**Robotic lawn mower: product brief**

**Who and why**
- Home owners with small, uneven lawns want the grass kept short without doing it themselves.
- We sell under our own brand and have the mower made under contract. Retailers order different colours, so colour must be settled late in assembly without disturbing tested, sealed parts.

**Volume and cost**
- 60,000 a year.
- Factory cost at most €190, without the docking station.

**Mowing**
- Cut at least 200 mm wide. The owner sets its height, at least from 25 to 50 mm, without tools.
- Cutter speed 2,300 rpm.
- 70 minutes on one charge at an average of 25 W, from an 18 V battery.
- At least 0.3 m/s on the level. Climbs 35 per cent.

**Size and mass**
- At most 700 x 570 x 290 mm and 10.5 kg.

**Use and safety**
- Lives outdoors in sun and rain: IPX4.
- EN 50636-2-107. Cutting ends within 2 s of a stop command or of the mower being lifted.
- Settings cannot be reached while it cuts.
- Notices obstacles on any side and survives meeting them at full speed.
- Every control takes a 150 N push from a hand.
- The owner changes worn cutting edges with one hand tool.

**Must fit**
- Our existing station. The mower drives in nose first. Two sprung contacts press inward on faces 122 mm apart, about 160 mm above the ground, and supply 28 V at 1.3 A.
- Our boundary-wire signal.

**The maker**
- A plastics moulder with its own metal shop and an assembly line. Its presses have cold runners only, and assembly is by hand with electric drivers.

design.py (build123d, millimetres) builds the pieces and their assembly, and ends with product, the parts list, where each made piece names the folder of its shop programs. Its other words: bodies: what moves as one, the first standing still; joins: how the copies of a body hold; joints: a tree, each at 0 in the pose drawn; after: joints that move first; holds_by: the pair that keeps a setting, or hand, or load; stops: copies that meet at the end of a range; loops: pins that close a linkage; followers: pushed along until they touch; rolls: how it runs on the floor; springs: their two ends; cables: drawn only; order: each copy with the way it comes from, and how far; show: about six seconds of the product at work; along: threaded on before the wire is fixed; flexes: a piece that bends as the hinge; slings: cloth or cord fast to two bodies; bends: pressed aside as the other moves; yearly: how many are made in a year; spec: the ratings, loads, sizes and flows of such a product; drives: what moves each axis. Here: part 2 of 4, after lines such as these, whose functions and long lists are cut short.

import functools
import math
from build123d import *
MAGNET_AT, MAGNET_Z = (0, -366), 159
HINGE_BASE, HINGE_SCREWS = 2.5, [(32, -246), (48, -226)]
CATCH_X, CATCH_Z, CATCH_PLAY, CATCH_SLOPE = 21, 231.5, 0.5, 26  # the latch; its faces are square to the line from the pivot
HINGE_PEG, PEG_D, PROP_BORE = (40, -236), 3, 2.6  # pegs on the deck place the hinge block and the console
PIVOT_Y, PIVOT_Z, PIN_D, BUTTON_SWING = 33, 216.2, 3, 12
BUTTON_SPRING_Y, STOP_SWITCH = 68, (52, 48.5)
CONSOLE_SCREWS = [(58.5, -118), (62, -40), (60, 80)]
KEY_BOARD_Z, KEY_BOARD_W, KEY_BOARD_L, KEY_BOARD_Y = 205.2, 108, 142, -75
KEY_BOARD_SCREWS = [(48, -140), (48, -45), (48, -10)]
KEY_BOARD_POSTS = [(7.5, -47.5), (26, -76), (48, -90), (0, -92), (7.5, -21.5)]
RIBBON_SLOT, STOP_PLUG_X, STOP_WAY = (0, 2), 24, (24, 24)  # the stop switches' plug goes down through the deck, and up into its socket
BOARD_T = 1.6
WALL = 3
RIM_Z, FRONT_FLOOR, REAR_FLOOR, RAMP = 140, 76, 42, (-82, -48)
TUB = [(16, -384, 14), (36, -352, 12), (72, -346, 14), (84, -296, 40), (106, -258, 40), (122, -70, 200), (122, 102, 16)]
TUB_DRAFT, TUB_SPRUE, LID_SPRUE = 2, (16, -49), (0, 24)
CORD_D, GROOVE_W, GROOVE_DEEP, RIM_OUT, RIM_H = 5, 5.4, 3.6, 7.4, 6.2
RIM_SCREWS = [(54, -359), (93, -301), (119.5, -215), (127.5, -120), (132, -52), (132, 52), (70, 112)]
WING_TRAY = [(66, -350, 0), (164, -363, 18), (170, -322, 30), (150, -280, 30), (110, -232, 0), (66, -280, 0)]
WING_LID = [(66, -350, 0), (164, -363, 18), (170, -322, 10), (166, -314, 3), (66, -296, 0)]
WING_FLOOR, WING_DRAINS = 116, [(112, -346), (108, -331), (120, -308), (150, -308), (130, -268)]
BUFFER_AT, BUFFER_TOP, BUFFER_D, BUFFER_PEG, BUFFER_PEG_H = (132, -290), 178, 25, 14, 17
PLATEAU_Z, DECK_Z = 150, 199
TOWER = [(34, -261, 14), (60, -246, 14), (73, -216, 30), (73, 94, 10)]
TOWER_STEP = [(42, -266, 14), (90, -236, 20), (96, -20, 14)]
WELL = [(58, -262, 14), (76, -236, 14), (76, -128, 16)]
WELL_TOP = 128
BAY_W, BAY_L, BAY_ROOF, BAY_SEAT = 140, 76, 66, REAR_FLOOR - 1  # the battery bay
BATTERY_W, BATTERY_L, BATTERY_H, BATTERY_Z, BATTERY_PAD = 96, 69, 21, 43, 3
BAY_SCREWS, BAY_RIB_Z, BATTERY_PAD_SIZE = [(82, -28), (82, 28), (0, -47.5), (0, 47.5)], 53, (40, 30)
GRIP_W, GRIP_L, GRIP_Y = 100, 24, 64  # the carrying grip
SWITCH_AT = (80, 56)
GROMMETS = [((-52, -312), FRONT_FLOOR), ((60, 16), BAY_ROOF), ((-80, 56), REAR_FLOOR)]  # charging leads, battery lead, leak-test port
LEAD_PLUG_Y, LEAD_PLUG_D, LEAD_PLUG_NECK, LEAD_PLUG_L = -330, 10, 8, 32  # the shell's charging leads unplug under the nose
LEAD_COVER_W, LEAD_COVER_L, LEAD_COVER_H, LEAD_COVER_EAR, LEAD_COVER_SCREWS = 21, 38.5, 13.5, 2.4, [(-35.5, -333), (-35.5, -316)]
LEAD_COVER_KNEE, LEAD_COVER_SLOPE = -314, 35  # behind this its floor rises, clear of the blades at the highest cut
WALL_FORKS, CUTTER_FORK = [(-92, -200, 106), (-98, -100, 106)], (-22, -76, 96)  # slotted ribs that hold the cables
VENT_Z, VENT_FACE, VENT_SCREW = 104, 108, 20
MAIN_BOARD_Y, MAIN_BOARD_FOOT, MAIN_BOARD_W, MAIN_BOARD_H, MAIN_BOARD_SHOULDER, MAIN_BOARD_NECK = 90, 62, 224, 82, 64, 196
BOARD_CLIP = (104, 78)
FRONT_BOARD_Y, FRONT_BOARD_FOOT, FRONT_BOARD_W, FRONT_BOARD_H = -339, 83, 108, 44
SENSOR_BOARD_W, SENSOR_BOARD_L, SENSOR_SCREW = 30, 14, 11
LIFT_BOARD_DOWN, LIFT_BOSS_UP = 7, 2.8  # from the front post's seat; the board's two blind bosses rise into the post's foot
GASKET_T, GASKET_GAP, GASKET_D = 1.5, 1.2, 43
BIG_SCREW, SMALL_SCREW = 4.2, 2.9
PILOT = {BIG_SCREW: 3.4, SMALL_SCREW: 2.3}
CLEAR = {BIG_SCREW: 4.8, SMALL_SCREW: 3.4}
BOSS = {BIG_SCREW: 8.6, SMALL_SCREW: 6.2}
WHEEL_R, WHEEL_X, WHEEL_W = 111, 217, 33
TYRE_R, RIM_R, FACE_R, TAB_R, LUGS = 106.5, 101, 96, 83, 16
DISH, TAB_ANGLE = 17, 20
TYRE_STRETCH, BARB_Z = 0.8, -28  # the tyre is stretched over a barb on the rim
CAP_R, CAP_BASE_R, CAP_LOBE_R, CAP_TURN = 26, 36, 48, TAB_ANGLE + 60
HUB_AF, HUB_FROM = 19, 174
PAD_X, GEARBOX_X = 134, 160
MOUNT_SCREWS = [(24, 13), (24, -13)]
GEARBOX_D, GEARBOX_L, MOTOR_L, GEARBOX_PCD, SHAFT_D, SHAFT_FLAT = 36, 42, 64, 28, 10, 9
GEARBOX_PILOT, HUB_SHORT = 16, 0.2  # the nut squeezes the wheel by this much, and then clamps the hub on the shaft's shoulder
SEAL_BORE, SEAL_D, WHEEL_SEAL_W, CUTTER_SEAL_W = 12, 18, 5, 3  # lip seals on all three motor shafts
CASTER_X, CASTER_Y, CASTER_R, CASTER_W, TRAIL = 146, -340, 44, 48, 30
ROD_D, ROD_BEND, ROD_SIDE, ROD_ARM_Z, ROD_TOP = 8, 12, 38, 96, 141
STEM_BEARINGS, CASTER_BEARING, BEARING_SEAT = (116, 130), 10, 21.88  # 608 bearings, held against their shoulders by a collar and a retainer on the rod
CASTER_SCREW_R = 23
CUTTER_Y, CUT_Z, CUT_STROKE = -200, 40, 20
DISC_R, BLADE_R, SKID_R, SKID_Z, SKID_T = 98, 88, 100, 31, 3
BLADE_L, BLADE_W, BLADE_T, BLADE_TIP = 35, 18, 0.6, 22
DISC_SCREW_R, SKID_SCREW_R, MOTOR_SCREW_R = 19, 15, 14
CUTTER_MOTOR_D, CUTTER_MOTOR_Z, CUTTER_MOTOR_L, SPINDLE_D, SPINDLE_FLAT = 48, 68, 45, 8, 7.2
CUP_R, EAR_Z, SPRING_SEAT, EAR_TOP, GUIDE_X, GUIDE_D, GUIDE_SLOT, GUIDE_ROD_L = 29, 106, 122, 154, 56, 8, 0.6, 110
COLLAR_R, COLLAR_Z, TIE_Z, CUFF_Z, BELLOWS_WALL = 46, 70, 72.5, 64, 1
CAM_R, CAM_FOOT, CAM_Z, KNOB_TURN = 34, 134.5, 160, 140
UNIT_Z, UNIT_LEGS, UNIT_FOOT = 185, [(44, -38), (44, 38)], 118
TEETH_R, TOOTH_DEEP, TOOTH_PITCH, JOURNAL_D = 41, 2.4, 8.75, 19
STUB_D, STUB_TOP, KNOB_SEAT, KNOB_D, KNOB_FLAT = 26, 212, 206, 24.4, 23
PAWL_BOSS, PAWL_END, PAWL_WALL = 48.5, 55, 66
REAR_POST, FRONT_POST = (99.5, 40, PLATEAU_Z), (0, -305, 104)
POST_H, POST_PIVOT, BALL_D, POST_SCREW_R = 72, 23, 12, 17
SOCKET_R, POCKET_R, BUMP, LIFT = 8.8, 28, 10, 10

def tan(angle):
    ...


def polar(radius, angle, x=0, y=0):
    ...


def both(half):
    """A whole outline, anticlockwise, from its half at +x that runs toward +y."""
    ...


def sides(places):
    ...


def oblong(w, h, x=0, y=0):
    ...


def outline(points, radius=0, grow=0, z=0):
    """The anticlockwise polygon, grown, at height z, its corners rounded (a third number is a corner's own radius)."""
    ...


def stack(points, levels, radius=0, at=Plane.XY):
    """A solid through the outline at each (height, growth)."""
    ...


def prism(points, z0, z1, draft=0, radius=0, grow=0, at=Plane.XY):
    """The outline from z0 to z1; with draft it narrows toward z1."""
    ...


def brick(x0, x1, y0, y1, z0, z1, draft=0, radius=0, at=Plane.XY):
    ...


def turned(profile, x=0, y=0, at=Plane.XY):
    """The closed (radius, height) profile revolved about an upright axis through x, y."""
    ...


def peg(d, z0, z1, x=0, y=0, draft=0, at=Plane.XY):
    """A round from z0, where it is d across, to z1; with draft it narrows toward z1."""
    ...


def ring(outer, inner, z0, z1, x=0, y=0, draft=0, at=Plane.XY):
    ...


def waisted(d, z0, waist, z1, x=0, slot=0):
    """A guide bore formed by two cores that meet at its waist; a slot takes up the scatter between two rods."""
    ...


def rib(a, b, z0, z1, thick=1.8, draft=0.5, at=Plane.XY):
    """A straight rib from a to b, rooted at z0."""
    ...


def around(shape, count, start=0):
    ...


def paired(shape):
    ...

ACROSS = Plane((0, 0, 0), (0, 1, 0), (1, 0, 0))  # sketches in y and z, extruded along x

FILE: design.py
# ---------------------------------------------------------------- drive wheels (z = 0 is the outer face)
def make_tyre():
    with BuildPart() as tyre:
        add(turned([(FACE_R, 0), (FACE_R, -2.5), (RIM_R - TYRE_STRETCH, -2.5), (RIM_R - TYRE_STRETCH + 0.3, -WHEEL_W), (TYRE_R - 0.4, -WHEEL_W), (TYRE_R, -WHEEL_W / 2), (TYRE_R - 0.3, -2), (TYRE_R - 2, 0)]))
        for start, levels in ((0, (-WHEEL_W / 2 - 4, -2.5)), (180 / LUGS, (2 - WHEEL_W, 4 - WHEEL_W / 2))):
            lug = [(TYRE_R - 1.5, -3.8), (WHEEL_R, -2), (WHEEL_R, 2), (TYRE_R - 1.5, 3.8)]
            add(around(stack(lug, [(levels[0], -0.3), (-WHEEL_W / 2, 0), (levels[1], -0.3)]), LUGS, start - 90))
        add(around(prism(wheel_tab(), -2.5, 0), 3, TAB_ANGLE))
    return tyre.part


def wheel_tab():
    return [(TAB_R, -11, 3), (FACE_R + 1, -20, 0), (FACE_R + 1, 20, 0), (TAB_R, 11, 3)]


@functools.cache
def wheel_dish(wall=0):
    """The room in front of the wheel's face: a bowl, less three ridged spokes."""
    bowl = turned([(0, -DISH - wall), (64, -DISH - wall), (FACE_R - 8 + wall / 2, -9 - wall), (FACE_R - 2.5 + wall, -wall / 2), (FACE_R - 2.5 + wall, 5), (0, 5)])
    rows = [[(r, -half - flank, -DISH - 6), (r, half + flank, -DISH - 6), (r, half, side - wall), (r, 0, ridge - wall), (r, -half, side - wall)]
            for r, half, flank, side, ridge in ((CAP_BASE_R, 26, 9, -DISH - 1, -DISH - 0.5), (TAB_R - 2, 14, 22, -4, -3), (FACE_R + 4, 18, 22, -4, -3))]
    return bowl.cut(*around(Solid.make_loft([Wire.make_polygon(row) for row in rows], ruled=True), 3, TAB_ANGLE))


def hexagon(af):
    return [polar(af / math.sqrt(3), 60 * k) for k in range(6)]


CAP_LEGS = ((90, 10), (270, 8))  # angle and width: the cap goes on one way only


def cap_slots():
    return [Rot(0, 0, CAP_TURN + angle) * brick(CAP_R - 5, CAP_R - 0.9, -wide / 2 - 0.3, wide / 2 + 0.3, -DISH - 4, -DISH + 1) for angle, wide in CAP_LEGS]


def make_wheel_face():
    with BuildPart() as face:
        add(turned([(0, -DISH - 2.4), (RIM_R - 3.2, -DISH - 2.4), (RIM_R - 3.2, -2.5), (FACE_R - 0.2, -2.5), (FACE_R - 0.2, 0), (0, 0)]) & wheel_dish(2.4).fuse(ring(2 * RIM_R, 2 * FACE_R - 6, -4.9, 0)))
        add(wheel_dish(), mode=Mode.SUBTRACT)
        add(around(prism(wheel_tab(), -2.5, 1, grow=0.3), 3, TAB_ANGLE), mode=Mode.SUBTRACT)
        add(prism(hexagon(HUB_AF + 0.2), -DISH - 4, 0), mode=Mode.SUBTRACT)
        add(cap_slots(), mode=Mode.SUBTRACT)
    return face.part


def make_wheel_body():
    """Web, rim and hub behind the face."""
    web, seat = 2.5 - WHEEL_W, -DISH - 2.4
    with BuildPart() as body:
        add(turned([(0, web - 2), (RIM_R + 0.3, web - 2), (RIM_R + 0.4, BARB_Z), (RIM_R + 1.4, BARB_Z), (RIM_R + 0.55, BARB_Z + 3), (RIM_R + 0.3, -4), (RIM_R - 0.6, -2.5), (RIM_R - 2.6, -2.5), (RIM_R - 3.2, web + 1.5), (0, web + 1.5)]))
        add(peg(29, web, seat, draft=1))
        add(ring(124, 119.4, web, seat, draft=0.5))
        add(around(rib((13, 0), (RIM_R - 2, 0), web, seat, 2.4), 6, TAB_ANGLE))
        add(around(rib((61, 0), (RIM_R - 2, 0), web, seat, 2.4), 6, TAB_ANGLE + 30))
        add(prism(hexagon(HUB_AF + 0.3), web - 2, seat, 0.5), mode=Mode.SUBTRACT)
    return body.part


def cap_body(wall=0):
    """One lobe points along x."""
    cone = turned([(0, -DISH - wall), (CAP_BASE_R - wall, -DISH - wall), (CAP_R + 1.5 - wall, -1.5 - wall / 2), (CAP_R - wall, -wall), (0, 1 - wall)])
    rows = [(20, CAP_LOBE_R, 9, -DISH), (19.4, CAP_LOBE_R - 0.03, 8.9, 1.2 - DISH), (14, CAP_BASE_R + 1, 6, -6)]
    lobe = Solid.make_loft([outline([(20, wall - half), (tip - wall, wall - end), (tip - wall, end - wall), (20, half - wall)], 3, 0, z - wall) for half, tip, end, z in rows], ruled=True)
    return cone.fuse(*around(lobe, 3))


def make_hub_cap():
    foot = -DISH - 2.5
    leg = [(CAP_R - 2.4, foot - 3), (CAP_R - 1.4, foot - 3), (CAP_R - 0.4, foot - 0.6), (CAP_R - 0.4, foot), (CAP_R - 1, foot), (CAP_R - 1, -DISH), (CAP_R - 0.4, -DISH), (CAP_R - 0.2, -1.4), (CAP_R - 2.7, -1.4)]
    with BuildPart() as cap:
        add(cap_body())
        add(cap_body(2), mode=Mode.SUBTRACT)
        add([Rot(0, 0, angle) * (prism(leg[::-1], -6, 6, at=Plane.XZ) & brick(10, 40, -wide / 2, wide / 2, -1, foot - 4, 0.5)) for angle, wide in CAP_LEGS])  # snap legs
    return cap.part


# ---------------------------------------------------------------- chassis
REAR_SIDE = Plane((0, 0, 0), (-1, 0, 0), (0, 1, 0))  # sketches in -x and z, extruded along y


@functools.cache
def tub_body(wall=0):
    floor = [(-400, FRONT_FLOOR + wall), (RAMP[0] + wall * 0.4, FRONT_FLOOR + wall, 20), (RAMP[1] + wall * 0.4, REAR_FLOOR + wall, 6), (120, REAR_FLOOR + wall), (120, 200), (-400, 200)]
    body = (prism(both(TUB), RIM_Z, 30, TUB_DRAFT, grow=-wall) & prism(floor, -150, 150, at=ACROSS)).solid()
    low = [f for f in body.faces() if f.normal_at().Z < -0.5]
    return body.fillet(6 - wall, [e for f in low for e in f.edges() if sum(e in g.edges() for g in low) == 1])


def screw_boss(size, x, y, root, tip, deep=11.5):
    """A boss from its root to its tip, and its pilot hole."""
    return peg(BOSS[size], tip, root, x, y, -0.5), peg(PILOT[size], tip, tip + math.copysign(deep, root - tip), x, y)


def bay(wall=0):
    return prism(oblong(BAY_W, BAY_L), REAR_FLOOR + bool(wall), BAY_ROOF + wall, 1.5, 5, wall)


def grip(wall=0):
    return prism(oblong(GRIP_W, GRIP_L, 0, GRIP_Y), REAR_FLOOR + bool(wall), BAY_ROOF + 4 + wall, 3, 6, wall)


def unit_legs():
    return [(x, CUTTER_Y + y) for x, y in sides(UNIT_LEGS)]


def motor_bore():
    return peg(GEARBOX_D + 0.5, 116, PAD_X + 1, 0, WHEEL_R, -0.7, ACROSS)


def vent_bore():
    return peg(14, 96, VENT_FACE + 1, 0, VENT_Z, at=REAR_SIDE)


def wing_bridges():
    """The lines of the tray's ribs and of its two walls that run to the tub."""
    stem = (CASTER_X, CASTER_Y)
    return [(stem, (70, -338)), (stem, (80, -308)), (BUFFER_AT, (80, -280)), (BUFFER_AT, (102, -248)), ((100, -353), (62, -348)), ((122, -249), (105, -228.5))]


def rim_shadow():
    """All that lies under the rim and its bosses, beside the trays."""
    foot = WING_FLOOR - 2
    return prism(both(TUB), foot, RIM_Z, 2, grow=RIM_OUT + 1.4).fuse(*[peg(BOSS[BIG_SCREW] + 3.4, foot, RIM_Z, x, y, 2) for x, y in sides(RIM_SCREWS[1:2])])


def caster_wing():
    """The ribbed tray that carries the left caster and a buffer; it drains through the gap under the rim."""
    stem = (CASTER_X, CASTER_Y)
    tray = prism(WING_TRAY, RIM_Z, WING_FLOOR, 2) - prism(WING_TRAY, RIM_Z, WING_FLOOR + WALL, 2, grow=-2.6)
    ribs = [rib(a, b, WING_FLOOR + 1, RIM_Z, 2.2) for a, b in ((stem, BUFFER_AT), *wing_bridges()[:4])]
    bridges = Part() + [rib(a, b, RIM_Z, WING_FLOOR, 3.4, 0.7) for a, b in wing_bridges()] & rim_shadow()
    tube = turned([(0, WING_FLOOR), (14, WING_FLOOR), (13.6, STEM_BEARINGS[1] + 7), (0, STEM_BEARINGS[1] + 7)], *stem)
    post = [peg(BUFFER_PEG + 5, WING_FLOOR + 1, RIM_Z + 3, *BUFFER_AT, 1), peg(BUFFER_PEG, RIM_Z + 3, RIM_Z + 3 + BUFFER_PEG_H, *BUFFER_AT, 1)]
    bores = [peg(BEARING_SEAT, STEM_BEARINGS[0] - 1, STEM_BEARINGS[0] + 7, *stem), peg(BEARING_SEAT, STEM_BEARINGS[1], RIM_Z, *stem), peg(19, 100, RIM_Z, *stem)]
    bores += [peg(BUFFER_PEG - 0.4, WING_FLOOR, RIM_Z, *BUFFER_AT, 1), peg(BUFFER_PEG - 5, RIM_Z, RIM_Z + 0.6 + BUFFER_PEG_H, *BUFFER_AT, 1), *[peg(4, WING_FLOOR - 1, WING_FLOOR + 4, *at) for at in WING_DRAINS]]
    return tray.fuse(*ribs, tube, *post).cut(rim_shadow()).fuse(*bridges.solids()).cut(*bores)


def floor_openings():
    """For the cutter, the main switch and the grommets."""
    return [peg(2 * COLLAR_R - 5.6, COLLAR_Z, FRONT_FLOOR + WALL, 0, CUTTER_Y, 1), prism(oblong(19.2, 13, *SWITCH_AT), REAR_FLOOR, REAR_FLOOR + WALL), *[peg(12, z, z + WALL, *at) for at, z in GROMMETS]]


PLATE_Z = BAY_ROOF + 4 + WALL + 10


def make_tub():
    floor, rear, clip = FRONT_FLOOR + WALL, REAR_FLOOR + WALL, MAIN_BOARD_FOOT + MAIN_BOARD_SHOULDER
    rim = [prism(both(TUB), RIM_Z, RIM_Z - RIM_H, 2, grow=RIM_OUT), *[peg(BOSS[BIG_SCREW] + 0.6, RIM_Z, RIM_Z - 14, x, y, 1) for x, y in sides(RIM_SCREWS)]]
    pads = [peg(42.6, 119.5, PAD_X - GASKET_GAP, 0, WHEEL_R, 0.7, ACROSS), *[peg(BOSS[BIG_SCREW], PAD_X, 119.5, y, WHEEL_R + z, -0.5, ACROSS) for y, z in mount_screws()]]
    vent = [peg(26, 99.5, VENT_FACE, 0, VENT_Z, 0.5, REAR_SIDE), *[peg(BOSS[SMALL_SCREW], VENT_FACE, 99.5, x, VENT_Z, -0.5, REAR_SIDE) for x in (-VENT_SCREW, VENT_SCREW)]]
    well = [prism(both(WELL), floor - 1, WELL_TOP, 0.5, grow=1.5) - prism(both(WELL), floor - 1, WELL_TOP, -0.5, grow=-1.5) - brick(-34, -22, -132, -124, WELL_TOP - 10, WELL_TOP + 1, -3),
            peg(2 * COLLAR_R, COLLAR_Z, floor - 1, 0, CUTTER_Y, -0.5), *[peg(13.4, floor - 1, floor + 6, x, CUTTER_Y, 1) for x in (-GUIDE_X, GUIDE_X)], *[peg(11.6, floor - 1, UNIT_FOOT, x, y, 1.5) for x, y in unit_legs()]]
    ribs = [rib((-125, y), (125, y), REAR_FLOOR + 1, 80, 2.2) for y in (-24, 26)] + [rib((s * 104, y), (s * 125, y), REAR_FLOOR + 1, RIM_Z - 30, 2.6) for y in (-36, 36) for s in (1, -1)]
    ribs += [rib((x, -126), (x, -24), REAR_FLOOR + 1, 86, 2.2) for x in (-44, 44)] + [rib((x, y), (x * 1.2, y), rear - 1, clip - 20, 2.6) for x, y in sides([BOARD_CLIP])]
    ribs += [rib((x, 82), (x, 102), REAR_FLOOR + 1, MAIN_BOARD_FOOT + 8, 2.4) for x in (-76, 76)] + [rib((x, -352), (x, -332), FRONT_FLOOR + 1, FRONT_BOARD_FOOT + 8, 2.4) for x in (-44, 44)]
    ribs += [rib((x, -352), (x, -332), FRONT_FLOOR + 1, FRONT_BOARD_FOOT + 12, 2.4) for x in (-FRONT_BOARD_W / 2 - 1.4, FRONT_BOARD_W / 2 + 1.4)]
    ribs += [rib((x + 6, y), (reach, y), root, z + 11, 2.4) - brick(x - 2.05, x + 2.05, y - 3, y + 3, z, z + 12, -0.5) for (x, y, z), reach, root in (*((at, -125, floor - 4) for at in WALL_FORKS), (CUTTER_FORK, -44, 68))]
    bosses = [bay(WALL), grip(WALL), *[peg(BOSS[BIG_SCREW], FRONT_FLOOR + 14, floor - 1, x, y, -0.5) for x, y in LEAD_COVER_SCREWS], peg(BOSS[BIG_SCREW], PLATE_Z - 11, PLATE_Z, 0, GRIP_Y, 0.5), *[rib((x, GRIP_Y - 10), (x, GRIP_Y + 10), PLATE_Z - 11, PLATE_Z, 2.2) for x in (-30, 30)]]
    bosses += [peg(5.6, PLATE_Z - 11, PLATE_Z + 3, x, GRIP_Y, 0.5) for x in (-PLATE_PINS, PLATE_PINS)] + [peg(13, rear - 1, clip, x, y, 1.5) for x, y in sides([BOARD_CLIP])]
    bosses += [turned([(0, BAY_SEAT), (4.3, BAY_SEAT), (4.4, rear), (4.2, REAR_FLOOR + 12.5), (0, REAR_FLOOR + 12.5)], x, y) for x, y in sides(BAY_SCREWS)]
    bosses += [peg(6, BAY_SEAT, rear + 1, *TUB_SPRUE, -1)]  # the sprue is cut off here
    pilots = [peg(PILOT[BIG_SCREW], top - 11.5, top, x, y) for places, top in ((sides(RIM_SCREWS), RIM_Z), (unit_legs(), UNIT_FOOT), (sides([BOARD_CLIP]), clip), ([(0, GRIP_Y)], PLATE_Z), (sides(BAY_SCREWS), BAY_SEAT + 11.5), (LEAD_COVER_SCREWS, FRONT_FLOOR + 11.5)) for x, y in places]
    pilots += [side for y, z in mount_screws() for side in paired(peg(PILOT[BIG_SCREW], PAD_X - 11.5, PAD_X, y, WHEEL_R + z, at=ACROSS))]
    pilots += [peg(PILOT[SMALL_SCREW], VENT_FACE - 8.3, VENT_FACE, x, VENT_Z, at=REAR_SIDE) for x in (-VENT_SCREW, VENT_SCREW)]
    cradle = [rib((x, s * (BATTERY_L / 2 + 0.2)), (x, s * 42), BAY_ROOF + 1, BAY_RIB_Z + 2, 2) for x in (-30, 30) for s in (1, -1)]
    cradle += [rib((s * (BATTERY_W / 2 + 0.2), y), (s * 74, y), BAY_ROOF + 1, REAR_FLOOR + 8, 2) for y in (-28, 28) for s in (1, -1)]
    cores = [bay().cut(*cradle), grip(), *[peg(6.4, FRONT_FLOOR - 1, UNIT_FOOT - 14, x, y, 1) for x, y in unit_legs()], *[peg(8.2, REAR_FLOOR - 1, clip - 14, x, y, 1.5) for x, y in sides([BOARD_CLIP])]]
    seats = [prism(both(TUB), RIM_Z - GROOVE_DEEP, RIM_Z, grow=GROOVE_W) - prism(both(TUB), RIM_Z - GROOVE_DEEP, RIM_Z), *[peg(GUIDE_D + 0.06, floor, floor + 7, x, CUTTER_Y) for x in (-GUIDE_X, GUIDE_X)],
             *[brick(-w, w, y - BOARD_T - 0.1, y + 0.1, z, z + 9) for w, y, z in ((90, MAIN_BOARD_Y, MAIN_BOARD_FOOT), (50, FRONT_BOARD_Y, FRONT_BOARD_FOOT))]]
    openings = [*paired(motor_bore()), vent_bore().fuse(peg(20.2, VENT_FACE - 2, VENT_FACE + 1, 0, VENT_Z, at=REAR_SIDE)), *floor_openings()]
    with BuildPart() as tub:
        add([tub_body(), *paired(caster_wing()), *rim, *paired(pads[0].fuse(*pads[1:])), *vent])
        add(tub_body(WALL), mode=Mode.SUBTRACT)
        add([*well, *bosses, *(Part() + ribs & tub_body(WALL / 2)).solids()])
        add(pilots + cores + seats + openings, mode=Mode.SUBTRACT)
    return tub.part


def pocket(wall=0):
    x, y, z = FRONT_POST
    return peg(2 * (POCKET_R + wall) - 0.04 * wall, z - wall, PLATEAU_Z + (-1 if wall else 8), x, y, -1)


def foot_screws(x, y):
    return [polar(POST_SCREW_R, 90 + 120 * k, x, y) for k in range(3)]


HALL_Y = -3
SENSOR_BOARDS = [(0, FRONT_POST[1] - HALL_Y, FRONT_POST[2] - LIFT_BOARD_DOWN), (0, MAGNET_AT[1] - HALL_Y, PLATEAU_Z - 11)]  # their top faces


def lift_bosses(high, play=0):
    """The shut ends of the lift board's bosses; z = 0 is the post's seat."""
    return [peg(BOSS[SMALL_SCREW] + play, 0, high, x, y, 2) for x, y in sides([(SENSOR_SCREW, -HALL_Y)])]

def make_upper_chassis():
    under, roof, top = PLATEAU_Z - WALL, DECK_Z - WALL, FRONT_BOARD_FOOT + FRONT_BOARD_H
    flange = [prism(both(TUB), RIM_Z, RIM_Z + WALL, 2, grow=RIM_OUT), *paired(prism(WING_LID, RIM_Z, RIM_Z + WALL, 2)), *[peg(BOSS[BIG_SCREW] + 1.4, RIM_Z, RIM_Z + WALL, x, y, 2) for x, y in sides(RIM_SCREWS)],
              *[peg(20, RIM_Z + 1, RIM_Z + 5.4, x, CASTER_Y, 20) for x in (-CASTER_X, CASTER_X)], prism(both(TUB), RIM_Z, RIM_Z - 4, 3, grow=-WALL - 0.3)]
    body = [prism(both(TUB), RIM_Z + 1, PLATEAU_Z, 8, grow=-0.4), prism(both(TOWER_STEP), PLATEAU_Z - 1, PLATEAU_Z + 18, 8), stack(both(TOWER), [(PLATEAU_Z - 1, 4), (DECK_Z - 1.5, 0.6), (DECK_Z, -0.6)]),
            peg(2 * POCKET_R + 8.4, PLATEAU_Z - 1, PLATEAU_Z + 7, *FRONT_POST[:2], 1), peg(37, DECK_Z - 1, DECK_Z + 3, 0, CUTTER_Y, 2)]
    rooms = [stack(both(TUB), [(RIM_Z - 4, -WALL - 2.3), (under, -WALL - 2.6)]), prism(both(TOWER_STEP), under - 1, PLATEAU_Z + 18 - WALL, 8, grow=-2.7), stack(both(TOWER), [(under - 1, 4.2 - WALL), (roof, 0.6 - WALL)]),
             *[peg(14, RIM_Z, RIM_Z + 2.6, x, CASTER_Y, 20) for x in (-CASTER_X, CASTER_X)]]
    feet = [(*at, z) for x, y, z in sides([REAR_POST, FRONT_POST]) for at in foot_screws(x, y)]
    sensors = [screw_boss(SMALL_SCREW, s * SENSOR_SCREW, y, z + 9, z, 8.4) for _, y, z in SENSOR_BOARDS for s in (1, -1)]
    bosses = [peg(BOSS[BIG_SCREW], z - 13.4, z - 1, x, y, -0.5) for x, y, z in feet] + [boss for boss, _ in sensors]
    bosses += [turned([(0, roof - 1.4), (3.1, roof - 1.4), (3.2, DECK_Z - 1), (3.1, KEY_BOARD_Z), (0, KEY_BOARD_Z)], x, y) for x, y in sides(KEY_BOARD_SCREWS)]
    bosses += [peg(4.6, DECK_Z - 1, KEY_BOARD_Z, x, y, 1) for x, y in sides([*KEY_BOARD_POSTS, LID_SPRUE])]
    bosses += [peg(PEG_D, DECK_Z - 0.2, DECK_Z + HINGE_BASE - 0.3, x, y, 1) for x, y in sides([HINGE_PEG])] + [peg(PROP_BORE + 0.1, DECK_Z - 0.2, DECK_Z + 3, x, BUTTON_SPRING_Y, 2) for x in (-CATCH_X, CATCH_X)]
    middle, half = FRONT_BOARD_Y - BOARD_T / 2, BOARD_T / 2 + 0.15
    funnel = prism(both([(2.6, top - 6), (half, top - 2.5), (half, top + 0.2)]), -50, 50, at=Plane((0, middle, 0), (0, 1, 0), (1, 0, 0)))  # finds the front board's edge
    bosses += [rib((x, middle - 4.2), (x, middle + 4.2), under + 1, top - 6, 2.4) - funnel for x in (-44, 44)]
    bosses += [peg(BOSS[SMALL_SCREW], DECK_Z - 9.6, roof + 1, x, y, -0.5) for x, y in sides(HINGE_SCREWS)]
    holes = [peg(PILOT[SMALL_SCREW], DECK_Z - 7.8, DECK_Z, x, y) for x, y in sides(HINGE_SCREWS)]
    holes += [peg(PILOT[BIG_SCREW], z - 11.2, z, x, y) for x, y, z in feet] + [hole for _, hole in sensors] + [peg(PILOT[SMALL_SCREW], KEY_BOARD_Z - 8.8, KEY_BOARD_Z, x, y) for x, y in sides(KEY_BOARD_SCREWS)]
    holes += [peg(CLEAR[BIG_SCREW], RIM_Z - 1, RIM_Z + 4, x, y) for x, y in sides(RIM_SCREWS)] + [peg(CLEAR[SMALL_SCREW], roof - 1, DECK_Z + 1, x, y) for x, y in sides(CONSOLE_SCREWS)]
    holes += [prism(way, roof - 1, DECK_Z + 1, radius=2) for way in (oblong(2 * STOP_PLUG_X + 20, 10, *RIBBON_SLOT), oblong(16, 10, *STOP_WAY))]
    holes += [peg(STUB_D + 0.5, roof - 1, DECK_Z + 4, 0, CUTTER_Y).fuse(peg(STUB_D + 3.2, DECK_Z + 0.2, DECK_Z + 4, 0, CUTTER_Y))]
    ticks = [Pos(0, CUTTER_Y) * Rot(0, 0, 270 + KNOB_TURN * k / 4) * brick(31, 38, -0.7, 0.7, DECK_Z - 0.5, DECK_Z + 1) for k in range(-4, 5)]  # nine cutting heights
    with BuildPart() as lid:
        add(flange + body)
        add(rooms, mode=Mode.SUBTRACT)
        add([pocket(WALL), *bosses])
        add([pocket().cut(*[Pos(*FRONT_POST) * boss for boss in lift_bosses(LIFT_BOSS_UP)]), *holes, *ticks], mode=Mode.SUBTRACT)
    return lid.part


def make_seal_cord():
    path = outline(both(TUB), 0, GROOVE_W / 2, RIM_Z - GROOVE_DEEP + CORD_D / 2)
    with BuildPart() as cord:
        with BuildSketch(Plane(path @ 0, z_dir=path % 0)):
            Circle(CORD_D / 2)
        sweep(path=path)
    return cord.part


def make_battery_cover():
    top = BAY_SEAT
    with BuildPart() as cover:
        add(stack(oblong(BAY_W + 38, BAY_L + 14), [(top, 0), (top - 2, -0.1), (top - WALL, -1)], 8))
        add([stack(oblong(14, 16, x, y - math.copysign(3, y)), [(top, 0), (top - 2, -0.1), (top - WALL, -0.6)], 4) for x, y in BAY_SCREWS if not x])  # an ear in the middle of each long side
        add([rib((-68, y), (68, y), top - 1, BATTERY_Z, 1.8) for y in (-20, 0, 20)])
        add([rib((-62, y), (62, y), top - 1, BAY_RIB_Z, 1.8) for y in (1.6 - BAY_L / 2, BAY_L / 2 - 1.6)])  # these keep the long sides on the gasket
        add(prism(oblong(BAY_W, BAY_L), top - 1, REAR_FLOOR + 3, 2, 5, -0.2) - prism(oblong(BAY_W, BAY_L), top - 1, REAR_FLOOR + 3, -2, 5, -2.2))  # enters the bay
        add([peg(CLEAR[BIG_SCREW], top - 4, top + 1, x, y) for x, y in sides(BAY_SCREWS)], mode=Mode.SUBTRACT)
    return cover.part


def make_battery_gasket():
    with BuildPart() as gasket:
        with BuildSketch():
            RectangleRounded(BAY_W + 10, BAY_L + 10, 9.5)
            RectangleRounded(BAY_W + 1, BAY_L + 1, 5, mode=Mode.SUBTRACT)
        extrude(amount=GASKET_T)
    return gasket.part


PLATE_W, PLATE_L, PLATE_T, PLATE_PINS = 124, 36, 3, 44


def make_rear_plate():
    with BuildPart() as plate:
        with BuildSketch():
            RectangleRounded(PLATE_W, PLATE_L, 4)
            Circle(2.5, mode=Mode.SUBTRACT)
            with Locations((-PLATE_PINS, 0), (PLATE_PINS, 0)):
                Circle(3, mode=Mode.SUBTRACT)
        extrude(amount=PLATE_T)
    return plate.part


def make_board_clip():
    """It lies on the main board's shoulder and straddles its neck."""
    gap = MAIN_BOARD_Y - BOARD_T / 2 - BOARD_CLIP[1]
    with BuildPart() as clip:
        add(prism(both([(6, -6, 5), (10, gap - 4, 2), (10, gap + 4, 2)]), 0, WALL, 1))
        add([brick(s * 4.8, s * 11, gap - BOARD_T / 2 - 0.15, gap + BOARD_T / 2 + 0.15, -1, 4) for s in (1, -1)], mode=Mode.SUBTRACT)
        add(peg(CLEAR[BIG_SCREW], -1, 4), mode=Mode.SUBTRACT)
    return clip.part


def make_vent_grille():
    """z = 0 is the face of the vent's collar."""
    with BuildPart() as grille:
        add([peg(30.4, 0, -4, draft=1), peg(30.4, 0, 2, draft=1), prism(oblong(2 * VENT_SCREW + 9, 11), 0, 2, 1, 4)])
        add(peg(26.3, 0, -4, draft=-2), mode=Mode.SUBTRACT)
        add([peg(CLEAR[SMALL_SCREW], -1, 3, x) for x in (-VENT_SCREW, VENT_SCREW)], mode=Mode.SUBTRACT)
        add([Pos(*at) * prism(hexagon(3.6), -1, 3) for at in [(0, 0), *(polar(5, 30 + 60 * k) for k in range(6))]], mode=Mode.SUBTRACT)
    return grille.part


def lead_box(wall=0, floor=0):
    (x, y), top = GROMMETS[0]
    ramp = Pos(x, LEAD_COVER_KNEE, top - LEAD_COVER_H) * Rot(LEAD_COVER_SLOPE, 0, 0) * brick(-20, 20, -10, 30, -20, floor)
    return prism(oblong(LEAD_COVER_W, LEAD_COVER_L, x, y + (LEAD_COVER_W - LEAD_COVER_L) / 2), top, top - LEAD_COVER_H + floor, 1.5, 4, -wall) - ramp


def make_lead_cover():
    """It shields the charging leads and their grommet from grass and blades, and holds the plug against the floor by its groove."""
    ((x, y), top), r, neck = GROMMETS[0], LEAD_PLUG_D / 2, LEAD_PLUG_NECK / 2 + 0.05
    (ear, front), (_, back) = LEAD_COVER_SCREWS
    with BuildPart() as cover:
        add([lead_box(), brick(x, ear + 5, front - 5, back + 5, top, top - LEAD_COVER_EAR, 1, 4)])
        add(lead_box(2, 2), mode=Mode.SUBTRACT)
        add(rib((x - 9, LEAD_PLUG_Y - 3), (x + 9, LEAD_PLUG_Y - 3), top - LEAD_COVER_H + 1, top - r - 1, 1.6))
        add([peg(d, y0, y1, -x, top - r, at=REAR_SIDE) for d, y0, y1 in ((LEAD_PLUG_D, LEAD_PLUG_Y - 6, LEAD_PLUG_Y), (2 * neck, LEAD_PLUG_Y - 14, LEAD_PLUG_Y - 6))], mode=Mode.SUBTRACT)
        add(brick(x - neck, x + neck, LEAD_PLUG_Y - 14, LEAD_PLUG_Y - 6, top - r, top, -3), mode=Mode.SUBTRACT)
        add([peg(3, top - LEAD_COVER_H, top - r, x, y - 12), *[peg(CLEAR[BIG_SCREW], top - LEAD_COVER_EAR, top, *at) for at in LEAD_COVER_SCREWS]], mode=Mode.SUBTRACT)  # a drain, and the screws
    return cover.part


def make_shell_buffer():
    """A rubber thimble: its free length above the peg bends to take a collision."""
    high, r, bore = BUFFER_TOP - RIM_Z - 3, BUFFER_D / 2, BUFFER_PEG / 2 - 0.1
    with BuildPart() as buffer:
        add(turned([(0, high), (r - 1.6, high), (r - 0.1, high - 1.5), (r + 0.4, 0), (bore, 0), (bore - (high - 5) * tan(1), high - 5), (0, high - 5)]))
    return buffer.part


# ---------------------------------------------------------------- drive units (z runs along the axle from the middle of the mower)
def gearbox_screws():
    return [polar(GEARBOX_PCD / 2, 45 + 90 * k) for k in range(4)]


def mount_screws():
    return [(s * y, z) for y, z in MOUNT_SCREWS for s in (1, -1)]


def make_motor_mount():
    end = GEARBOX_X + WALL
    with BuildPart() as mount:
        add(prism(oblong(62, 46), PAD_X, PAD_X + WALL, 1, 8))
        add(peg(GEARBOX_D + 7, PAD_X + 1, end, draft=1))
        add(peg(SEAL_D + 4.2, end - 1, end + 3 + WHEEL_SEAL_W, draft=1))
        for angle, reach in ((0, 30), (180, 30), (90, 22.6), (270, 22.6)):
            add(Rot(0, 0, angle) * Solid.make_loft([outline(oblong(tip - 19.5, w, (tip + 19.5) / 2), z=z) for tip, w, z in ((reach, 2.2, PAD_X + 1), (21.3, 1.7, end - 4))]))
        add(peg(GEARBOX_D + 1.2, PAD_X, GEARBOX_X, draft=1), mode=Mode.SUBTRACT)
        add([peg(GEARBOX_PILOT + 0.1, GEARBOX_X - 1, end), peg(GEARBOX_PILOT + 0.1, end - 0.5, end + 4, draft=-2), peg(SEAL_D - 0.3, end + 3, end + 9, draft=-0.6)], mode=Mode.SUBTRACT)
        add([peg(3.4, GEARBOX_X - 1, end + 1, x, y) for x, y in gearbox_screws()] + [peg(CLEAR[BIG_SCREW], PAD_X - 1, PAD_X + 4, x, y) for x, y in mount_screws()], mode=Mode.SUBTRACT)
    return mount.part


def make_motor_gasket():
    with BuildPart() as gasket:
        with BuildSketch():
            Circle(GASKET_D / 2)
            Circle(GEARBOX_D / 2 + 0.5, mode=Mode.SUBTRACT)
        extrude(amount=GASKET_T)
    return gasket.part


def flat_bore(d, flat, z0, z1, draft=0):
    """A round with one flat; with draft it narrows toward z1."""
    return peg(d, z0, z1, draft=draft) - brick(flat - d / 2, d, -d, d, z0, z1, -draft)


def make_wheel_hub():
    seat, end = WHEEL_X - WHEEL_W + 0.5, WHEEL_X - DISH - HUB_SHORT
    with BuildPart() as hub:
        add([peg(16.4, seat - 1, HUB_FROM, draft=1), peg(38, seat - 3, seat, draft=1)])
        add(prism(hexagon(HUB_AF + 0.2), seat, end, 0.5))
        add(flat_bore(SHAFT_D + 0.06, SHAFT_FLAT + 0.06, HUB_FROM, end), mode=Mode.SUBTRACT)
    return hub.part


def make_gearbox():
    back, pilot, bore = GEARBOX_X - GEARBOX_L, GEARBOX_PILOT / 2, SEAL_BORE / 2 + 0.05
    with BuildPart() as gearbox:
        add(turned([(7, back + 12), (0, back + 12), (0, back), (GEARBOX_D / 2, back), (GEARBOX_D / 2, GEARBOX_X - 0.5), (GEARBOX_D / 2 - 0.5, GEARBOX_X), (pilot, GEARBOX_X), (pilot, GEARBOX_X + 2.5), (bore, GEARBOX_X + 2.5), (bore, GEARBOX_X - 16), (7, GEARBOX_X - 16)]))
        add([peg(3, GEARBOX_X - 8, GEARBOX_X, x, y) for x, y in gearbox_screws()], mode=Mode.SUBTRACT)
    return gearbox.part


def make_wheel_motor():
    back = GEARBOX_X - GEARBOX_L - MOTOR_L
    with BuildPart() as motor:
        add(turned([(0, back - 2), (6, back - 2), (6, back), (16.5, back), (17.5, back + 1), (17.5, back + 10), (17.9, back + 10), (17.9, back + MOTOR_L), (0, back + MOTOR_L)]))
    return motor.part


def make_wheel_shaft():
    end = WHEEL_X - DISH
    with BuildPart() as shaft:
        add([peg(13.9, GEARBOX_X - 29.9, GEARBOX_X - 16.1), peg(SEAL_BORE, GEARBOX_X - 17, HUB_FROM), flat_bore(SHAFT_D, SHAFT_FLAT, HUB_FROM, end - 1), peg(8, end - 2, end + 13.5)])
    return shaft.part


def make_shaft_seal(wide):
    section = [(1, 0), (1, 1), (0.3, 1), (0, 0.8), (0, 0.7), (0.2, 0.4), (0, 0.2), (0.2, 0.1), (0.4, 0.3), (0.5, 0.7), (0.7, 0.7), (0.7, 0)]  # shares of its depth and width
    with BuildPart() as seal:
        add(turned([((SEAL_BORE + out * (SEAL_D - SEAL_BORE)) / 2, up * wide) for out, up in section]))
    return seal.part


# ---------------------------------------------------------------- casters
def rod_corners():
    return [Vector(0, 0, ROD_TOP), Vector(0, 0, ROD_ARM_Z), Vector(ROD_SIDE, TRAIL, ROD_ARM_Z), Vector(ROD_SIDE, TRAIL, CASTER_R), Vector(-CASTER_BEARING - 11, TRAIL, CASTER_R)]


def make_caster_rod():
    corners = rod_corners()
    with BuildPart() as rod:
        with BuildLine() as path:
            FilletPolyline(*corners, radius=ROD_BEND)
        with BuildSketch(Plane(corners[0])):
            Circle(ROD_D / 2)
        sweep(path=path.line)
    return rod.part


def caster_screws():
    return [polar(CASTER_SCREW_R, 90 * k) for k in range(4)]


def make_caster_half():
    """Two of these, face to face at z = 0, make the wheel; each has two bosses and two seats."""
    side, seat = CASTER_W / 2 - 1.5, CASTER_BEARING + 7
    with BuildPart() as half:
        add(turned([(0, 0), (36.7, 0), (37, side - 4), (39, side - 4), (38.97, side - 2.4), (36.5, side), (17, side), (14, seat + 1), (0, seat + 1)]))
        add(turned([(13.8, 0), (34.5, 0), (34.2, side - 2.6), (18, side - 2.6), (14.1, seat - 1.6)]), mode=Mode.SUBTRACT)
        add([peg(BEARING_SEAT, CASTER_BEARING, seat), peg(BEARING_SEAT, seat, side, draft=-20), peg(19, CASTER_BEARING, 0, draft=1)], mode=Mode.SUBTRACT)
        add(around(rib((13, 0), (35.2, 0), side - 2, 1, 1.8), 4, 45))
        for k, (x, y) in enumerate(caster_screws()):
            if k in (0, 1):
                add(peg(BOSS[SMALL_SCREW], 0, side - 2, x, y, -0.5))
                add([peg(PILOT[SMALL_SCREW], 0, 8, x, y), peg(3, 10, side + 1, x, y, -1)], mode=Mode.SUBTRACT)
            else:
                add(peg(10.4, 0, side - 2, x, y, -1))
                add([peg(6.6, 2.4, side + 1, x, y, -1), peg(CLEAR[SMALL_SCREW], -1, 3, x, y)], mode=Mode.SUBTRACT)
    return half.part


def make_caster_tyre():
    half = CASTER_W / 2 - 5.5
    with BuildPart() as tyre:
        with BuildSketch(Plane.XZ):
            with BuildLine():
                ThreePointArc((40, -half), (CASTER_R, 0), (40, half))
                Polyline((40, half), (36.2, half), (35.9, 0), (36.2, -half), (40, -half))  # stretched by 2 % between the flanges
            make_face()
        revolve(axis=Axis.Z)
    return tyre.part


def make_retainer():
    """A push-on washer for 8 mm rod."""
    with BuildPart() as washer:
        add(turned([(3.92, 0.3), (5, 0), (6.2, 0), (7.5, 0.6), (7.5, 1), (6.2, 0.4), (5.2, 0.4), (3.92, 1.3)]))
    return washer.part


def make_collar():
    """DIN 705 A; its set screw lies along x."""
    with BuildPart() as collar:
        add(ring(2 * ROD_D, ROD_D + 0.04, 0, ROD_D))
        add(peg(4, 0, ROD_D + 1, 0, ROD_D / 2, at=ACROSS), mode=Mode.SUBTRACT)
    return collar.part


def make_set_screw():
    with BuildPart() as screw:
        add(turned([(0, -4), (1.5, -4), (2, -3.5), (2, 0), (0, 0)]))
        add(prism(hexagon(2), -1.6, 0), mode=Mode.SUBTRACT)
    return screw.part


def bearing_ring(size, outer):
    bore, shoulder, outside, wide = {608: (8, 12.5, 22, 7), 698: (8, 11.6, 19, 6)}[size]
    with BuildPart() as race:
        add(ring(outside, shoulder + 0.4, 0, wide) if outer else ring(shoulder, bore, 0, wide))
        if outer:
            add([ring(outside - 3, shoulder, z, z + 0.3) for z in (0, wide - 0.3)], mode=Mode.SUBTRACT)  # the seals lie back
    return race.part


# ---------------------------------------------------------------- cutter (about the cutter's axis, at a cut of 40 mm)
DISC_Z, DISC_CROWN, SHAFT_SHOULDER, SKID_BEARINGS, HUB_BOSS = CUT_Z + 1, CUT_Z + 12.5, CUT_Z + 18, CUT_Z - 5.5, 9
SKID_BEARING_D, SKID_BEARING_W = 19, 6  # two 698 bearings
HUB_FOOT, END_WASHER = SKID_BEARINGS + 2 * SKID_BEARING_W, 1.6


def blade_places():
    return [polar(BLADE_R, 90 + 120 * k) for k in range(3)]


def disc_screws():
    return [polar(DISC_SCREW_R, 30 + 120 * k) for k in range(3)]


def skid_screws():
    return [polar(SKID_SCREW_R, 90 * k) for k in range(4)]


def motor_screws():
    return [polar(MOTOR_SCREW_R, 45 + 90 * k) for k in range(4)]


def make_disc():
    with BuildPart() as disc:
        add(turned([(8.1, DISC_CROWN), (26, DISC_CROWN), (38, DISC_Z + WALL), (DISC_R - 3, DISC_Z + WALL), (DISC_R - 2.8, DISC_Z + 6), (DISC_R - 0.1, DISC_Z + 6), (DISC_R, DISC_Z), (37, DISC_Z), (25, DISC_CROWN - WALL), (8.1, DISC_CROWN - WALL)]))
        add([peg(11, DISC_Z + 1, DISC_Z + 8.4, x, y, 2) for x, y in blade_places()])
        add(around(rib((34, 0), (DISC_R - 2, 0), DISC_Z + 1, DISC_Z + 5, 2), 6, 0))
        add([peg(8.6, DISC_CROWN - WALL - 1, DISC_CROWN - 1, x, y, -3) for x, y in disc_screws()])
        add([peg(5.4, DISC_Z, DISC_Z + INSERT_L, x, y) for x, y in blade_places()], mode=Mode.SUBTRACT)  # for M4 inserts
        add([peg(CLEAR[BIG_SCREW], DISC_Z, DISC_CROWN + 1, x, y) for x, y in disc_screws()], mode=Mode.SUBTRACT)
    return disc.part


def make_disc_hub():
    foot = HUB_FOOT
    with BuildPart() as hub:
        add(turned([(0, foot), (5.6, foot), (5.7, foot + 2.4), (7.9, foot + 2.4), (8, DISC_CROWN), (24, DISC_CROWN), (23.95, DISC_CROWN + 2.5), (8, DISC_CROWN + 2.5), (7.9, SHAFT_SHOULDER), (0, SHAFT_SHOULDER)]))
        add([peg(BOSS[BIG_SCREW], DISC_CROWN + 1, DISC_CROWN + HUB_BOSS, x, y, 1) for x, y in disc_screws()])
        add(flat_bore(SPINDLE_D + 0.06, SPINDLE_FLAT + 0.06, foot, SHAFT_SHOULDER), mode=Mode.SUBTRACT)
        add([peg(3.85, DISC_CROWN, DISC_CROWN + HUB_BOSS, x, y, 1.3) for x, y in disc_screws()], mode=Mode.SUBTRACT)
    return hub.part


def blade_outline():
    heel = BLADE_TIP - BLADE_L
    return [(heel, -5, 1), (heel + 7, -BLADE_W / 2, 1), (BLADE_TIP, -BLADE_W / 2, 0.5), (BLADE_TIP, BLADE_W / 2, 0.5), (heel + 7, BLADE_W / 2, 1), (heel, 5, 1)]


BLADE_EYE, BLADE_BEVEL, INSERT_L, INSERT_MOUTH = 5.3, 15, 7, 1.6
BLADE_SCREW, BLADE_SOCKET = [(0, 6), (1.6, 6), (2, 5.6), (2, 0), (2.5, 0), (2.5, -1.1), (5, -1.1), (5, -2.2), (3.4, -3.6), (0, -3.6)], 2


def make_blade():
    with BuildPart() as blade:
        add(prism(blade_outline(), 0, BLADE_T))
        add(peg(BLADE_EYE, -1, 1), mode=Mode.SUBTRACT)
        for s in (1, -1):  # both long edges cut
            with BuildSketch(Plane.YZ.offset(-BLADE_L)):
                Polygon((s * BLADE_W / 2, 0), (s * (BLADE_W / 2 - 1 / tan(BLADE_BEVEL)), 1), (s * BLADE_W / 2, 1), align=None)
            extrude(amount=2 * BLADE_L, dir=(1, 0, 0), mode=Mode.SUBTRACT)
    return blade.part


def make_blade_screw():
    """z = 0 is the shoulder, which bears on the insert."""
    with BuildPart() as screw:
        add(turned(BLADE_SCREW))
        add(prism(hexagon(2.5), BLADE_SCREW[-1][1], BLADE_SCREW[-1][1] + BLADE_SOCKET), mode=Mode.SUBTRACT)
    return screw.part


def make_bearing_box():
    foot, top, d = SKID_Z + SKID_T, HUB_FOOT, SKID_BEARING_D
    with BuildPart() as box:
        add(turned([(0, foot), (19, foot), (18.9, foot + 2.4), (d / 2 + 2.9, foot + 2.4), (d / 2 + 2.7, top + 1.6), (0, top + 1.6)]))
        add([peg(BOSS[SMALL_SCREW], foot + 1, foot + 7.6, x, y, 0.5) for x, y in skid_screws()])
        add([peg(d + 1.2, foot, top, draft=1), peg(d - 3, foot, top + 2), *[peg(PILOT[SMALL_SCREW] + 0.1, foot, foot + 9, x, y, 0.6) for x, y in skid_screws()]], mode=Mode.SUBTRACT)
        add(around(ring(d + 2.4, d - 0.08, SKID_BEARINGS, top, draft=-0.55) & brick(d / 2 - 1, d / 2 + 2, -1, 1, top, foot, 1), 12))  # crush ribs hold the bearings
    return box.part


def make_skid_plate():
    with BuildPart() as plate:
        with BuildSketch():
            Circle(SKID_R)
            Circle(SKID_BEARING_D / 2, mode=Mode.SUBTRACT)
            with Locations(*skid_screws()):
                Circle(CLEAR[SMALL_SCREW] / 2, mode=Mode.SUBTRACT)
            with Locations(*blade_places()):
                Circle(6, mode=Mode.SUBTRACT)  # the way to the blade screws
        extrude(amount=SKID_T)
    return plate.part


def make_skid_cap():
    """Its spigot holds the bearings up in their box."""
    r = SKID_BEARING_D / 2
    with BuildPart() as cap:
        add(turned([(0, SKID_Z - 2.2), (r - 1.9, SKID_Z - 2.2), (r - 1.6, SKID_BEARINGS), (r - 0.3, SKID_BEARINGS), (r - 0.15, SKID_Z), (22, SKID_Z), (21.97, SKID_Z - 1.2), (21, SKID_Z - 2.8), (18.6, SKID_Z - 4.2), (0, SKID_Z - 4.2)]))
        add([hole for x, y in skid_screws() for hole in (peg(CLEAR[SMALL_SCREW], SKID_Z - 5, SKID_Z + 1, x, y), peg(6.2, SKID_Z - 5, SKID_Z - 1.8, x, y))], mode=Mode.SUBTRACT)
    return cap.part


def make_cutter_motor():
    r, z, top = CUTTER_MOTOR_D / 2, CUTTER_MOTOR_Z, CUTTER_MOTOR_Z + CUTTER_MOTOR_L
    with BuildPart() as motor:
        add(turned([(0, top), (r - 2, top), (r, top - 2), (r, z + 1), (r - 1, z), (8.5, z), (8.5, z - 2.5), (6.05, z - 2.5), (6.05, z + 8), (16, z + 8), (16, top - 8), (0, top - 8)]))
        add([peg(3, z, z + 7, x, y) for x, y in motor_screws()], mode=Mode.SUBTRACT)
    return motor.part


def make_cutter_rotor():
    z = CUTTER_MOTOR_Z
    with BuildPart() as rotor:
        add([peg(31, z + 8.1, z + CUTTER_MOTOR_L - 8.1), peg(SEAL_BORE, SHAFT_SHOULDER, z + 9), flat_bore(SPINDLE_D, SPINDLE_FLAT, SKID_BEARINGS + 0.3, SHAFT_SHOULDER)])
        add(peg(4, SKID_BEARINGS, SKID_BEARINGS + 12), mode=Mode.SUBTRACT)
    return rotor.part


HOOK_R, CUP_FOOT, MOTOR_RING, CUTTER_SEAL_Z = 2, CUT_Z + 14, 34, CUTTER_MOTOR_Z - 4
CAM_RISE = CUT_STROKE / KNOB_TURN  # mm a degree
HOOK_Z = CAM_Z + HOOK_R * math.hypot(1, math.degrees(CAM_RISE) / (CAM_R - 2.6))


def hook_window():
    """The hook's underside is moulded through this."""
    return brick(-2.5, 2.5, -CAM_R - 4, -CUP_R - 0.5, EAR_Z - 1, HOOK_Z, 0.5)


def make_carrier():
    z, finger, bore, low = CUTTER_MOTOR_Z, -CAM_R - 3, SEAL_D / 2 - 0.1, CUTTER_SEAL_Z - CUTTER_SEAL_W
    with BuildPart() as carrier:
        seat = [(8.55, z), (8.55, z - 2.7), (7, z - 2.7), (7, CUTTER_SEAL_Z), (bore, CUTTER_SEAL_Z), (bore, low), (bore + 1.9, low), (bore + 2.1, z - WALL)]  # for the motor's nose, and under it the lip seal
        add(turned([*seat, (CUP_R - 2.8, z - WALL), (CUP_R - 2.6, CUP_FOOT), (CUP_R - 0.6, CUP_FOOT), (CUP_R, EAR_Z), (CUP_R, EAR_Z + WALL), (CUP_R - 3, EAR_Z + WALL), (CUP_R - 3.6, z)]))
        add(prism(both([(14, finger - 11, 4), (GUIDE_X + 8.6, -9, 6), (GUIDE_X + 8.6, 9, 6), (18, 35, 10)]), EAR_Z, EAR_Z + WALL, 1) - peg(2 * CUP_R - 2, EAR_Z, EAR_Z + WALL))
        for s in (1, -1):
            add([peg(15.6, EAR_Z + 1, SPRING_SEAT, s * GUIDE_X, 0, 0.5), peg(12.6, SPRING_SEAT, EAR_TOP, s * GUIDE_X, 0, 0.6), rib((s * (CAM_R + 2), 0), (s * (GUIDE_X - 6), 0), EAR_Z + 1, SPRING_SEAT - 1, 2.2)])
            add(Solid.make_loft([outline(oblong(w, deep, s * 5.8, finger - deep / 2 - 0.6), z=h) for w, deep, h in ((3, 9.4, EAR_Z + 1), (2, 5, HOOK_Z + 2.4))]))
            add(waisted(GUIDE_D + 0.1, EAR_Z, (EAR_Z + EAR_TOP) / 2, EAR_TOP, s * GUIDE_X, GUIDE_SLOT * (s < 0)), mode=Mode.SUBTRACT)
        add(brick(-7.4, 7.4, finger - 3.4, finger, EAR_Z + 1, HOOK_Z + 2.4, 0.5))
        add(hook_window(), mode=Mode.SUBTRACT)
        with BuildSketch(Plane.XZ.offset(-finger + 2)):  # the hook that hangs on the cam
            with Locations((0, HOOK_Z)):
                Circle(HOOK_R)
                Rectangle(2 * HOOK_R, 2.4, align=(Align.CENTER, Align.MIN))
        extrude(amount=-9)
        add([peg(3.4, z - 4, z + 1, x, y) for x, y in motor_screws()], mode=Mode.SUBTRACT)
        add(ring(MOTOR_RING + 4.8, MOTOR_RING - 0.6, z - 1.5, z), mode=Mode.SUBTRACT)  # an O-ring seals the motor's face
    return carrier.part


CAM_OVER, CAM_SHOULDER, CAM_TOP, CAM_AF, CAM_PIN_Z = 10, 174, 188, 12, 180


def cam_pin_bore(d):
    return peg(d, -200, 12, 0, CAM_PIN_Z, at=REAR_SIDE)


def cam_pin_mouth():
    """The toothed wheel's pin hole, with a lead-in at the front."""
    return turned([(0, 12), (PIN_D / 2, 12), (PIN_D / 2, 0.9 - JOURNAL_D / 2), (PIN_D / 2 + 0.6, -JOURNAL_D / 2), (PIN_D / 2 + 0.6, -200), (0, -200)], 0, CAM_PIN_Z, REAR_SIDE)


def keyed(af):
    """A hexagon with one corner cut off, so that it goes in one way only."""
    (corner, _), *rest = hexagon(af)
    flat = 0.45 * af
    return [(flat, s * (corner - flat) * math.sqrt(3)) for s in (-1, 1)] + rest


def make_cam():
    """A cup whose rim is a helix; the hook lies at its middle, toward -y."""
    span = KNOB_TURN + CAM_OVER
    with BuildPart() as cam:
        add(turned([(CAM_R, CAM_FOOT), (CAM_R - 0.8, CAM_Z + span * CAM_RISE + 1), (CAM_R - 2.7, CAM_Z + span * CAM_RISE + 1), (CAM_R - 3.5, CAM_FOOT)]))
        rails = [Rot(0, 0, 270 - span) * Edge.make_helix(360 * CAM_RISE, 2 * span * CAM_RISE, r, (0, 0, CAM_Z - span * CAM_RISE)) for r in (CAM_R - 5, CAM_R + 2)]
        add(Solid.extrude(Face.make_surface_from_curves(*rails), (0, 0, 60)), mode=Mode.SUBTRACT)
        gap = [(0, 0), polar(60, 270 + span - 1), polar(60, 270 - span + 1)]
        add(prism(gap, CAM_Z - span * CAM_RISE + 0.2, CAM_TOP, -1), mode=Mode.SUBTRACT)
        add(peg(2 * CAM_R - 2, CAM_FOOT, CAM_FOOT + 2.6))
        add(peg(19, CAM_FOOT + 1, CAM_SHOULDER, draft=1))
        add(around(rib((8, 0), (CAM_R - 5, 0), CAM_FOOT + 1, CAM_FOOT + 10, 2), 4, 45))
        add(prism(keyed(CAM_AF), CAM_SHOULDER, CAM_TOP, 0.7))
        add([peg(13.6, CAM_FOOT, CAM_SHOULDER - 2.6, draft=1), peg(6.4, CAM_SHOULDER - 3, CAM_SHOULDER + 0.6, draft=5), peg(5.6, CAM_TOP, CAM_SHOULDER + 2.6, draft=1), cam_pin_bore(PIN_D + 0.15) & peg(20, CAM_SHOULDER, CAM_TOP)], mode=Mode.SUBTRACT)
    return cam.part


PAWL_FLOOR = UNIT_Z + WALL


def make_unit_cover():
    top, rod_top = UNIT_Z + WALL, FRONT_FLOOR + WALL + GUIDE_ROD_L + 0.4
    with BuildPart() as cover:
        add(prism(both([(26, -51, 8), (50, -47, 8), (66, -12, 8), (66, 12, 8), (52, 48, 8), (13, PAWL_WALL + 3, 3)]), UNIT_Z, top, 1))
        for x, y in sides(UNIT_LEGS):
            add(peg(16.6, UNIT_Z + 1, UNIT_FOOT, x, y, 1))
            add([peg(12, top, UNIT_FOOT + WALL, x, y, 1), peg(CLEAR[BIG_SCREW], UNIT_FOOT - 1, UNIT_FOOT + 4, x, y)], mode=Mode.SUBTRACT)
        add(peg(JOURNAL_D + 0.2, UNIT_Z - 1, top + 1), mode=Mode.SUBTRACT)
        add([peg(13, top - 1, rod_top + 2, x, 0, 1) for x in (-GUIDE_X, GUIDE_X)])  # these caps shut the guide rods in
        add([peg(GUIDE_D + 0.1, UNIT_Z, rod_top, GUIDE_X), prism(oblong(GUIDE_D + 0.1 + GUIDE_SLOT, GUIDE_D + 0.12, -GUIDE_X), UNIT_Z, rod_top, radius=GUIDE_D / 2)], mode=Mode.SUBTRACT)
        # guide, boss and spring seat of the pawl, and the two ends of the knob's turn
        add([rib((x, TEETH_R + 2), (x, PAWL_WALL + 2), top - 1, top + 4, 2.4) for x in (-8.4, 8.4)] + [rib((-9, PAWL_WALL + 1.2), (9, PAWL_WALL + 1.2), top - 1, top + 5, 2.4)])
        add(brick(-3.6, 3.6, PAWL_END - 1, PAWL_WALL, UNIT_Z - 1, top + 1), mode=Mode.SUBTRACT)
        add(brick(-1.7, 1.7, PAWL_WALL - 3, PAWL_WALL + 1, top + 0.1, top + 3.7))
        add([peg(5.4, top - 1, top + 4, 0, PAWL_BOSS), peg(BOSS[SMALL_SCREW], UNIT_Z + 1, UNIT_Z - 3, 0, PAWL_BOSS)])
        add(peg(PILOT[SMALL_SCREW], UNIT_Z - 4, top + 5, 0, PAWL_BOSS), mode=Mode.SUBTRACT)
        add([prism([polar(r, 90 + s * a) for r, a in ((42, 29), (48, 29), (48, 35), (42, 35))][::s], top - 1, top + 4, 1) for s in (1, -1)])
    return cover.part

def make_toothed_wheel():
    z = UNIT_Z + WALL
    count = round(2 * (KNOB_TURN + TOOTH_PITCH) / TOOTH_PITCH)
    teeth = [polar(r, 90 - KNOB_TURN - TOOTH_PITCH + TOOTH_PITCH * (k + part)) for k in range(count) for r, part in ((TEETH_R - TOOTH_DEEP, 0), (TEETH_R, 0.42), (TEETH_R, 0.58))]
    lug = [polar(r, 270 + a) for r, a in ((TEETH_R - TOOTH_DEEP, KNOB_TURN + TOOTH_PITCH - 180), (TEETH_R - 1, -5), (47, -5), (47, 5), (TEETH_R - 1, 5))]
    with BuildPart() as wheel:
        add(prism(teeth + lug, z, z + WALL))
        add([peg(JOURNAL_D + 0.05, z + 1, CAM_SHOULDER + 1.6, draft=1), peg(STUB_D + 0.45, z + 1, KNOB_SEAT, draft=1), ring(70, 66, z + 1, z + 4.6)])
        add(flat_bore(KNOB_D, KNOB_FLAT, KNOB_SEAT - 1, STUB_TOP))
        add(prism(keyed(CAM_AF + 0.2), CAM_SHOULDER, CAM_TOP, 0.7), mode=Mode.SUBTRACT)
        add(flat_bore(20.6, 19.4, STUB_TOP, CAM_TOP + WALL, 1), mode=Mode.SUBTRACT)
        add(peg(BOSS[BIG_SCREW], STUB_TOP, CAM_TOP + 1, draft=-0.5))
        add([peg(PILOT[BIG_SCREW], STUB_TOP - 11.6, STUB_TOP), peg(4.6, CAM_TOP - 1, STUB_TOP - 14, draft=1), cam_pin_mouth()], mode=Mode.SUBTRACT)
    return wheel.part


def make_pawl():
    nose = TEETH_R - TOOTH_DEEP + 0.02
    with BuildPart() as pawl:
        add(prism(both([(0, nose), (3.9, nose + 3.6), (7, nose + 3.6), (7, PAWL_END), (1.7, PAWL_END), (1.7, PAWL_END + 3)]), PAWL_FLOOR, PAWL_FLOOR + 3.8))
        add(prism(oblong(5.6, 8.6, 0, PAWL_BOSS - 1.3), PAWL_FLOOR - 1, PAWL_FLOOR + 5, radius=2.7), mode=Mode.SUBTRACT)
    return pawl.part


def make_knob():
    foot, top = DECK_Z + 3.2, STUB_TOP + 2.4
    with BuildPart() as knob:
        add(turned([(0, top), (21, top), (23.4, top - 2), (24, foot + 2), (27, foot + 2), (27, foot), (21.6, foot), (21.2, top - 2.4), (0, top - 2.4)]))
        add(around(peg(4, foot + 1, top - 3, 23.6, 0, 2), 12, 15))  # grip
        add(prism([(0, -31), (4, -25), (-4, -25)], foot, foot + 2))  # pointer
        add(peg(30, foot, top - 1, draft=-1))
        add([peg(STUB_D + 1.6, foot, KNOB_SEAT, draft=3), flat_bore(KNOB_D + 0.4, KNOB_FLAT + 0.4, KNOB_SEAT - 1, STUB_TOP, 1), peg(CLEAR[BIG_SCREW], foot, top)], mode=Mode.SUBTRACT)
    return knob.part
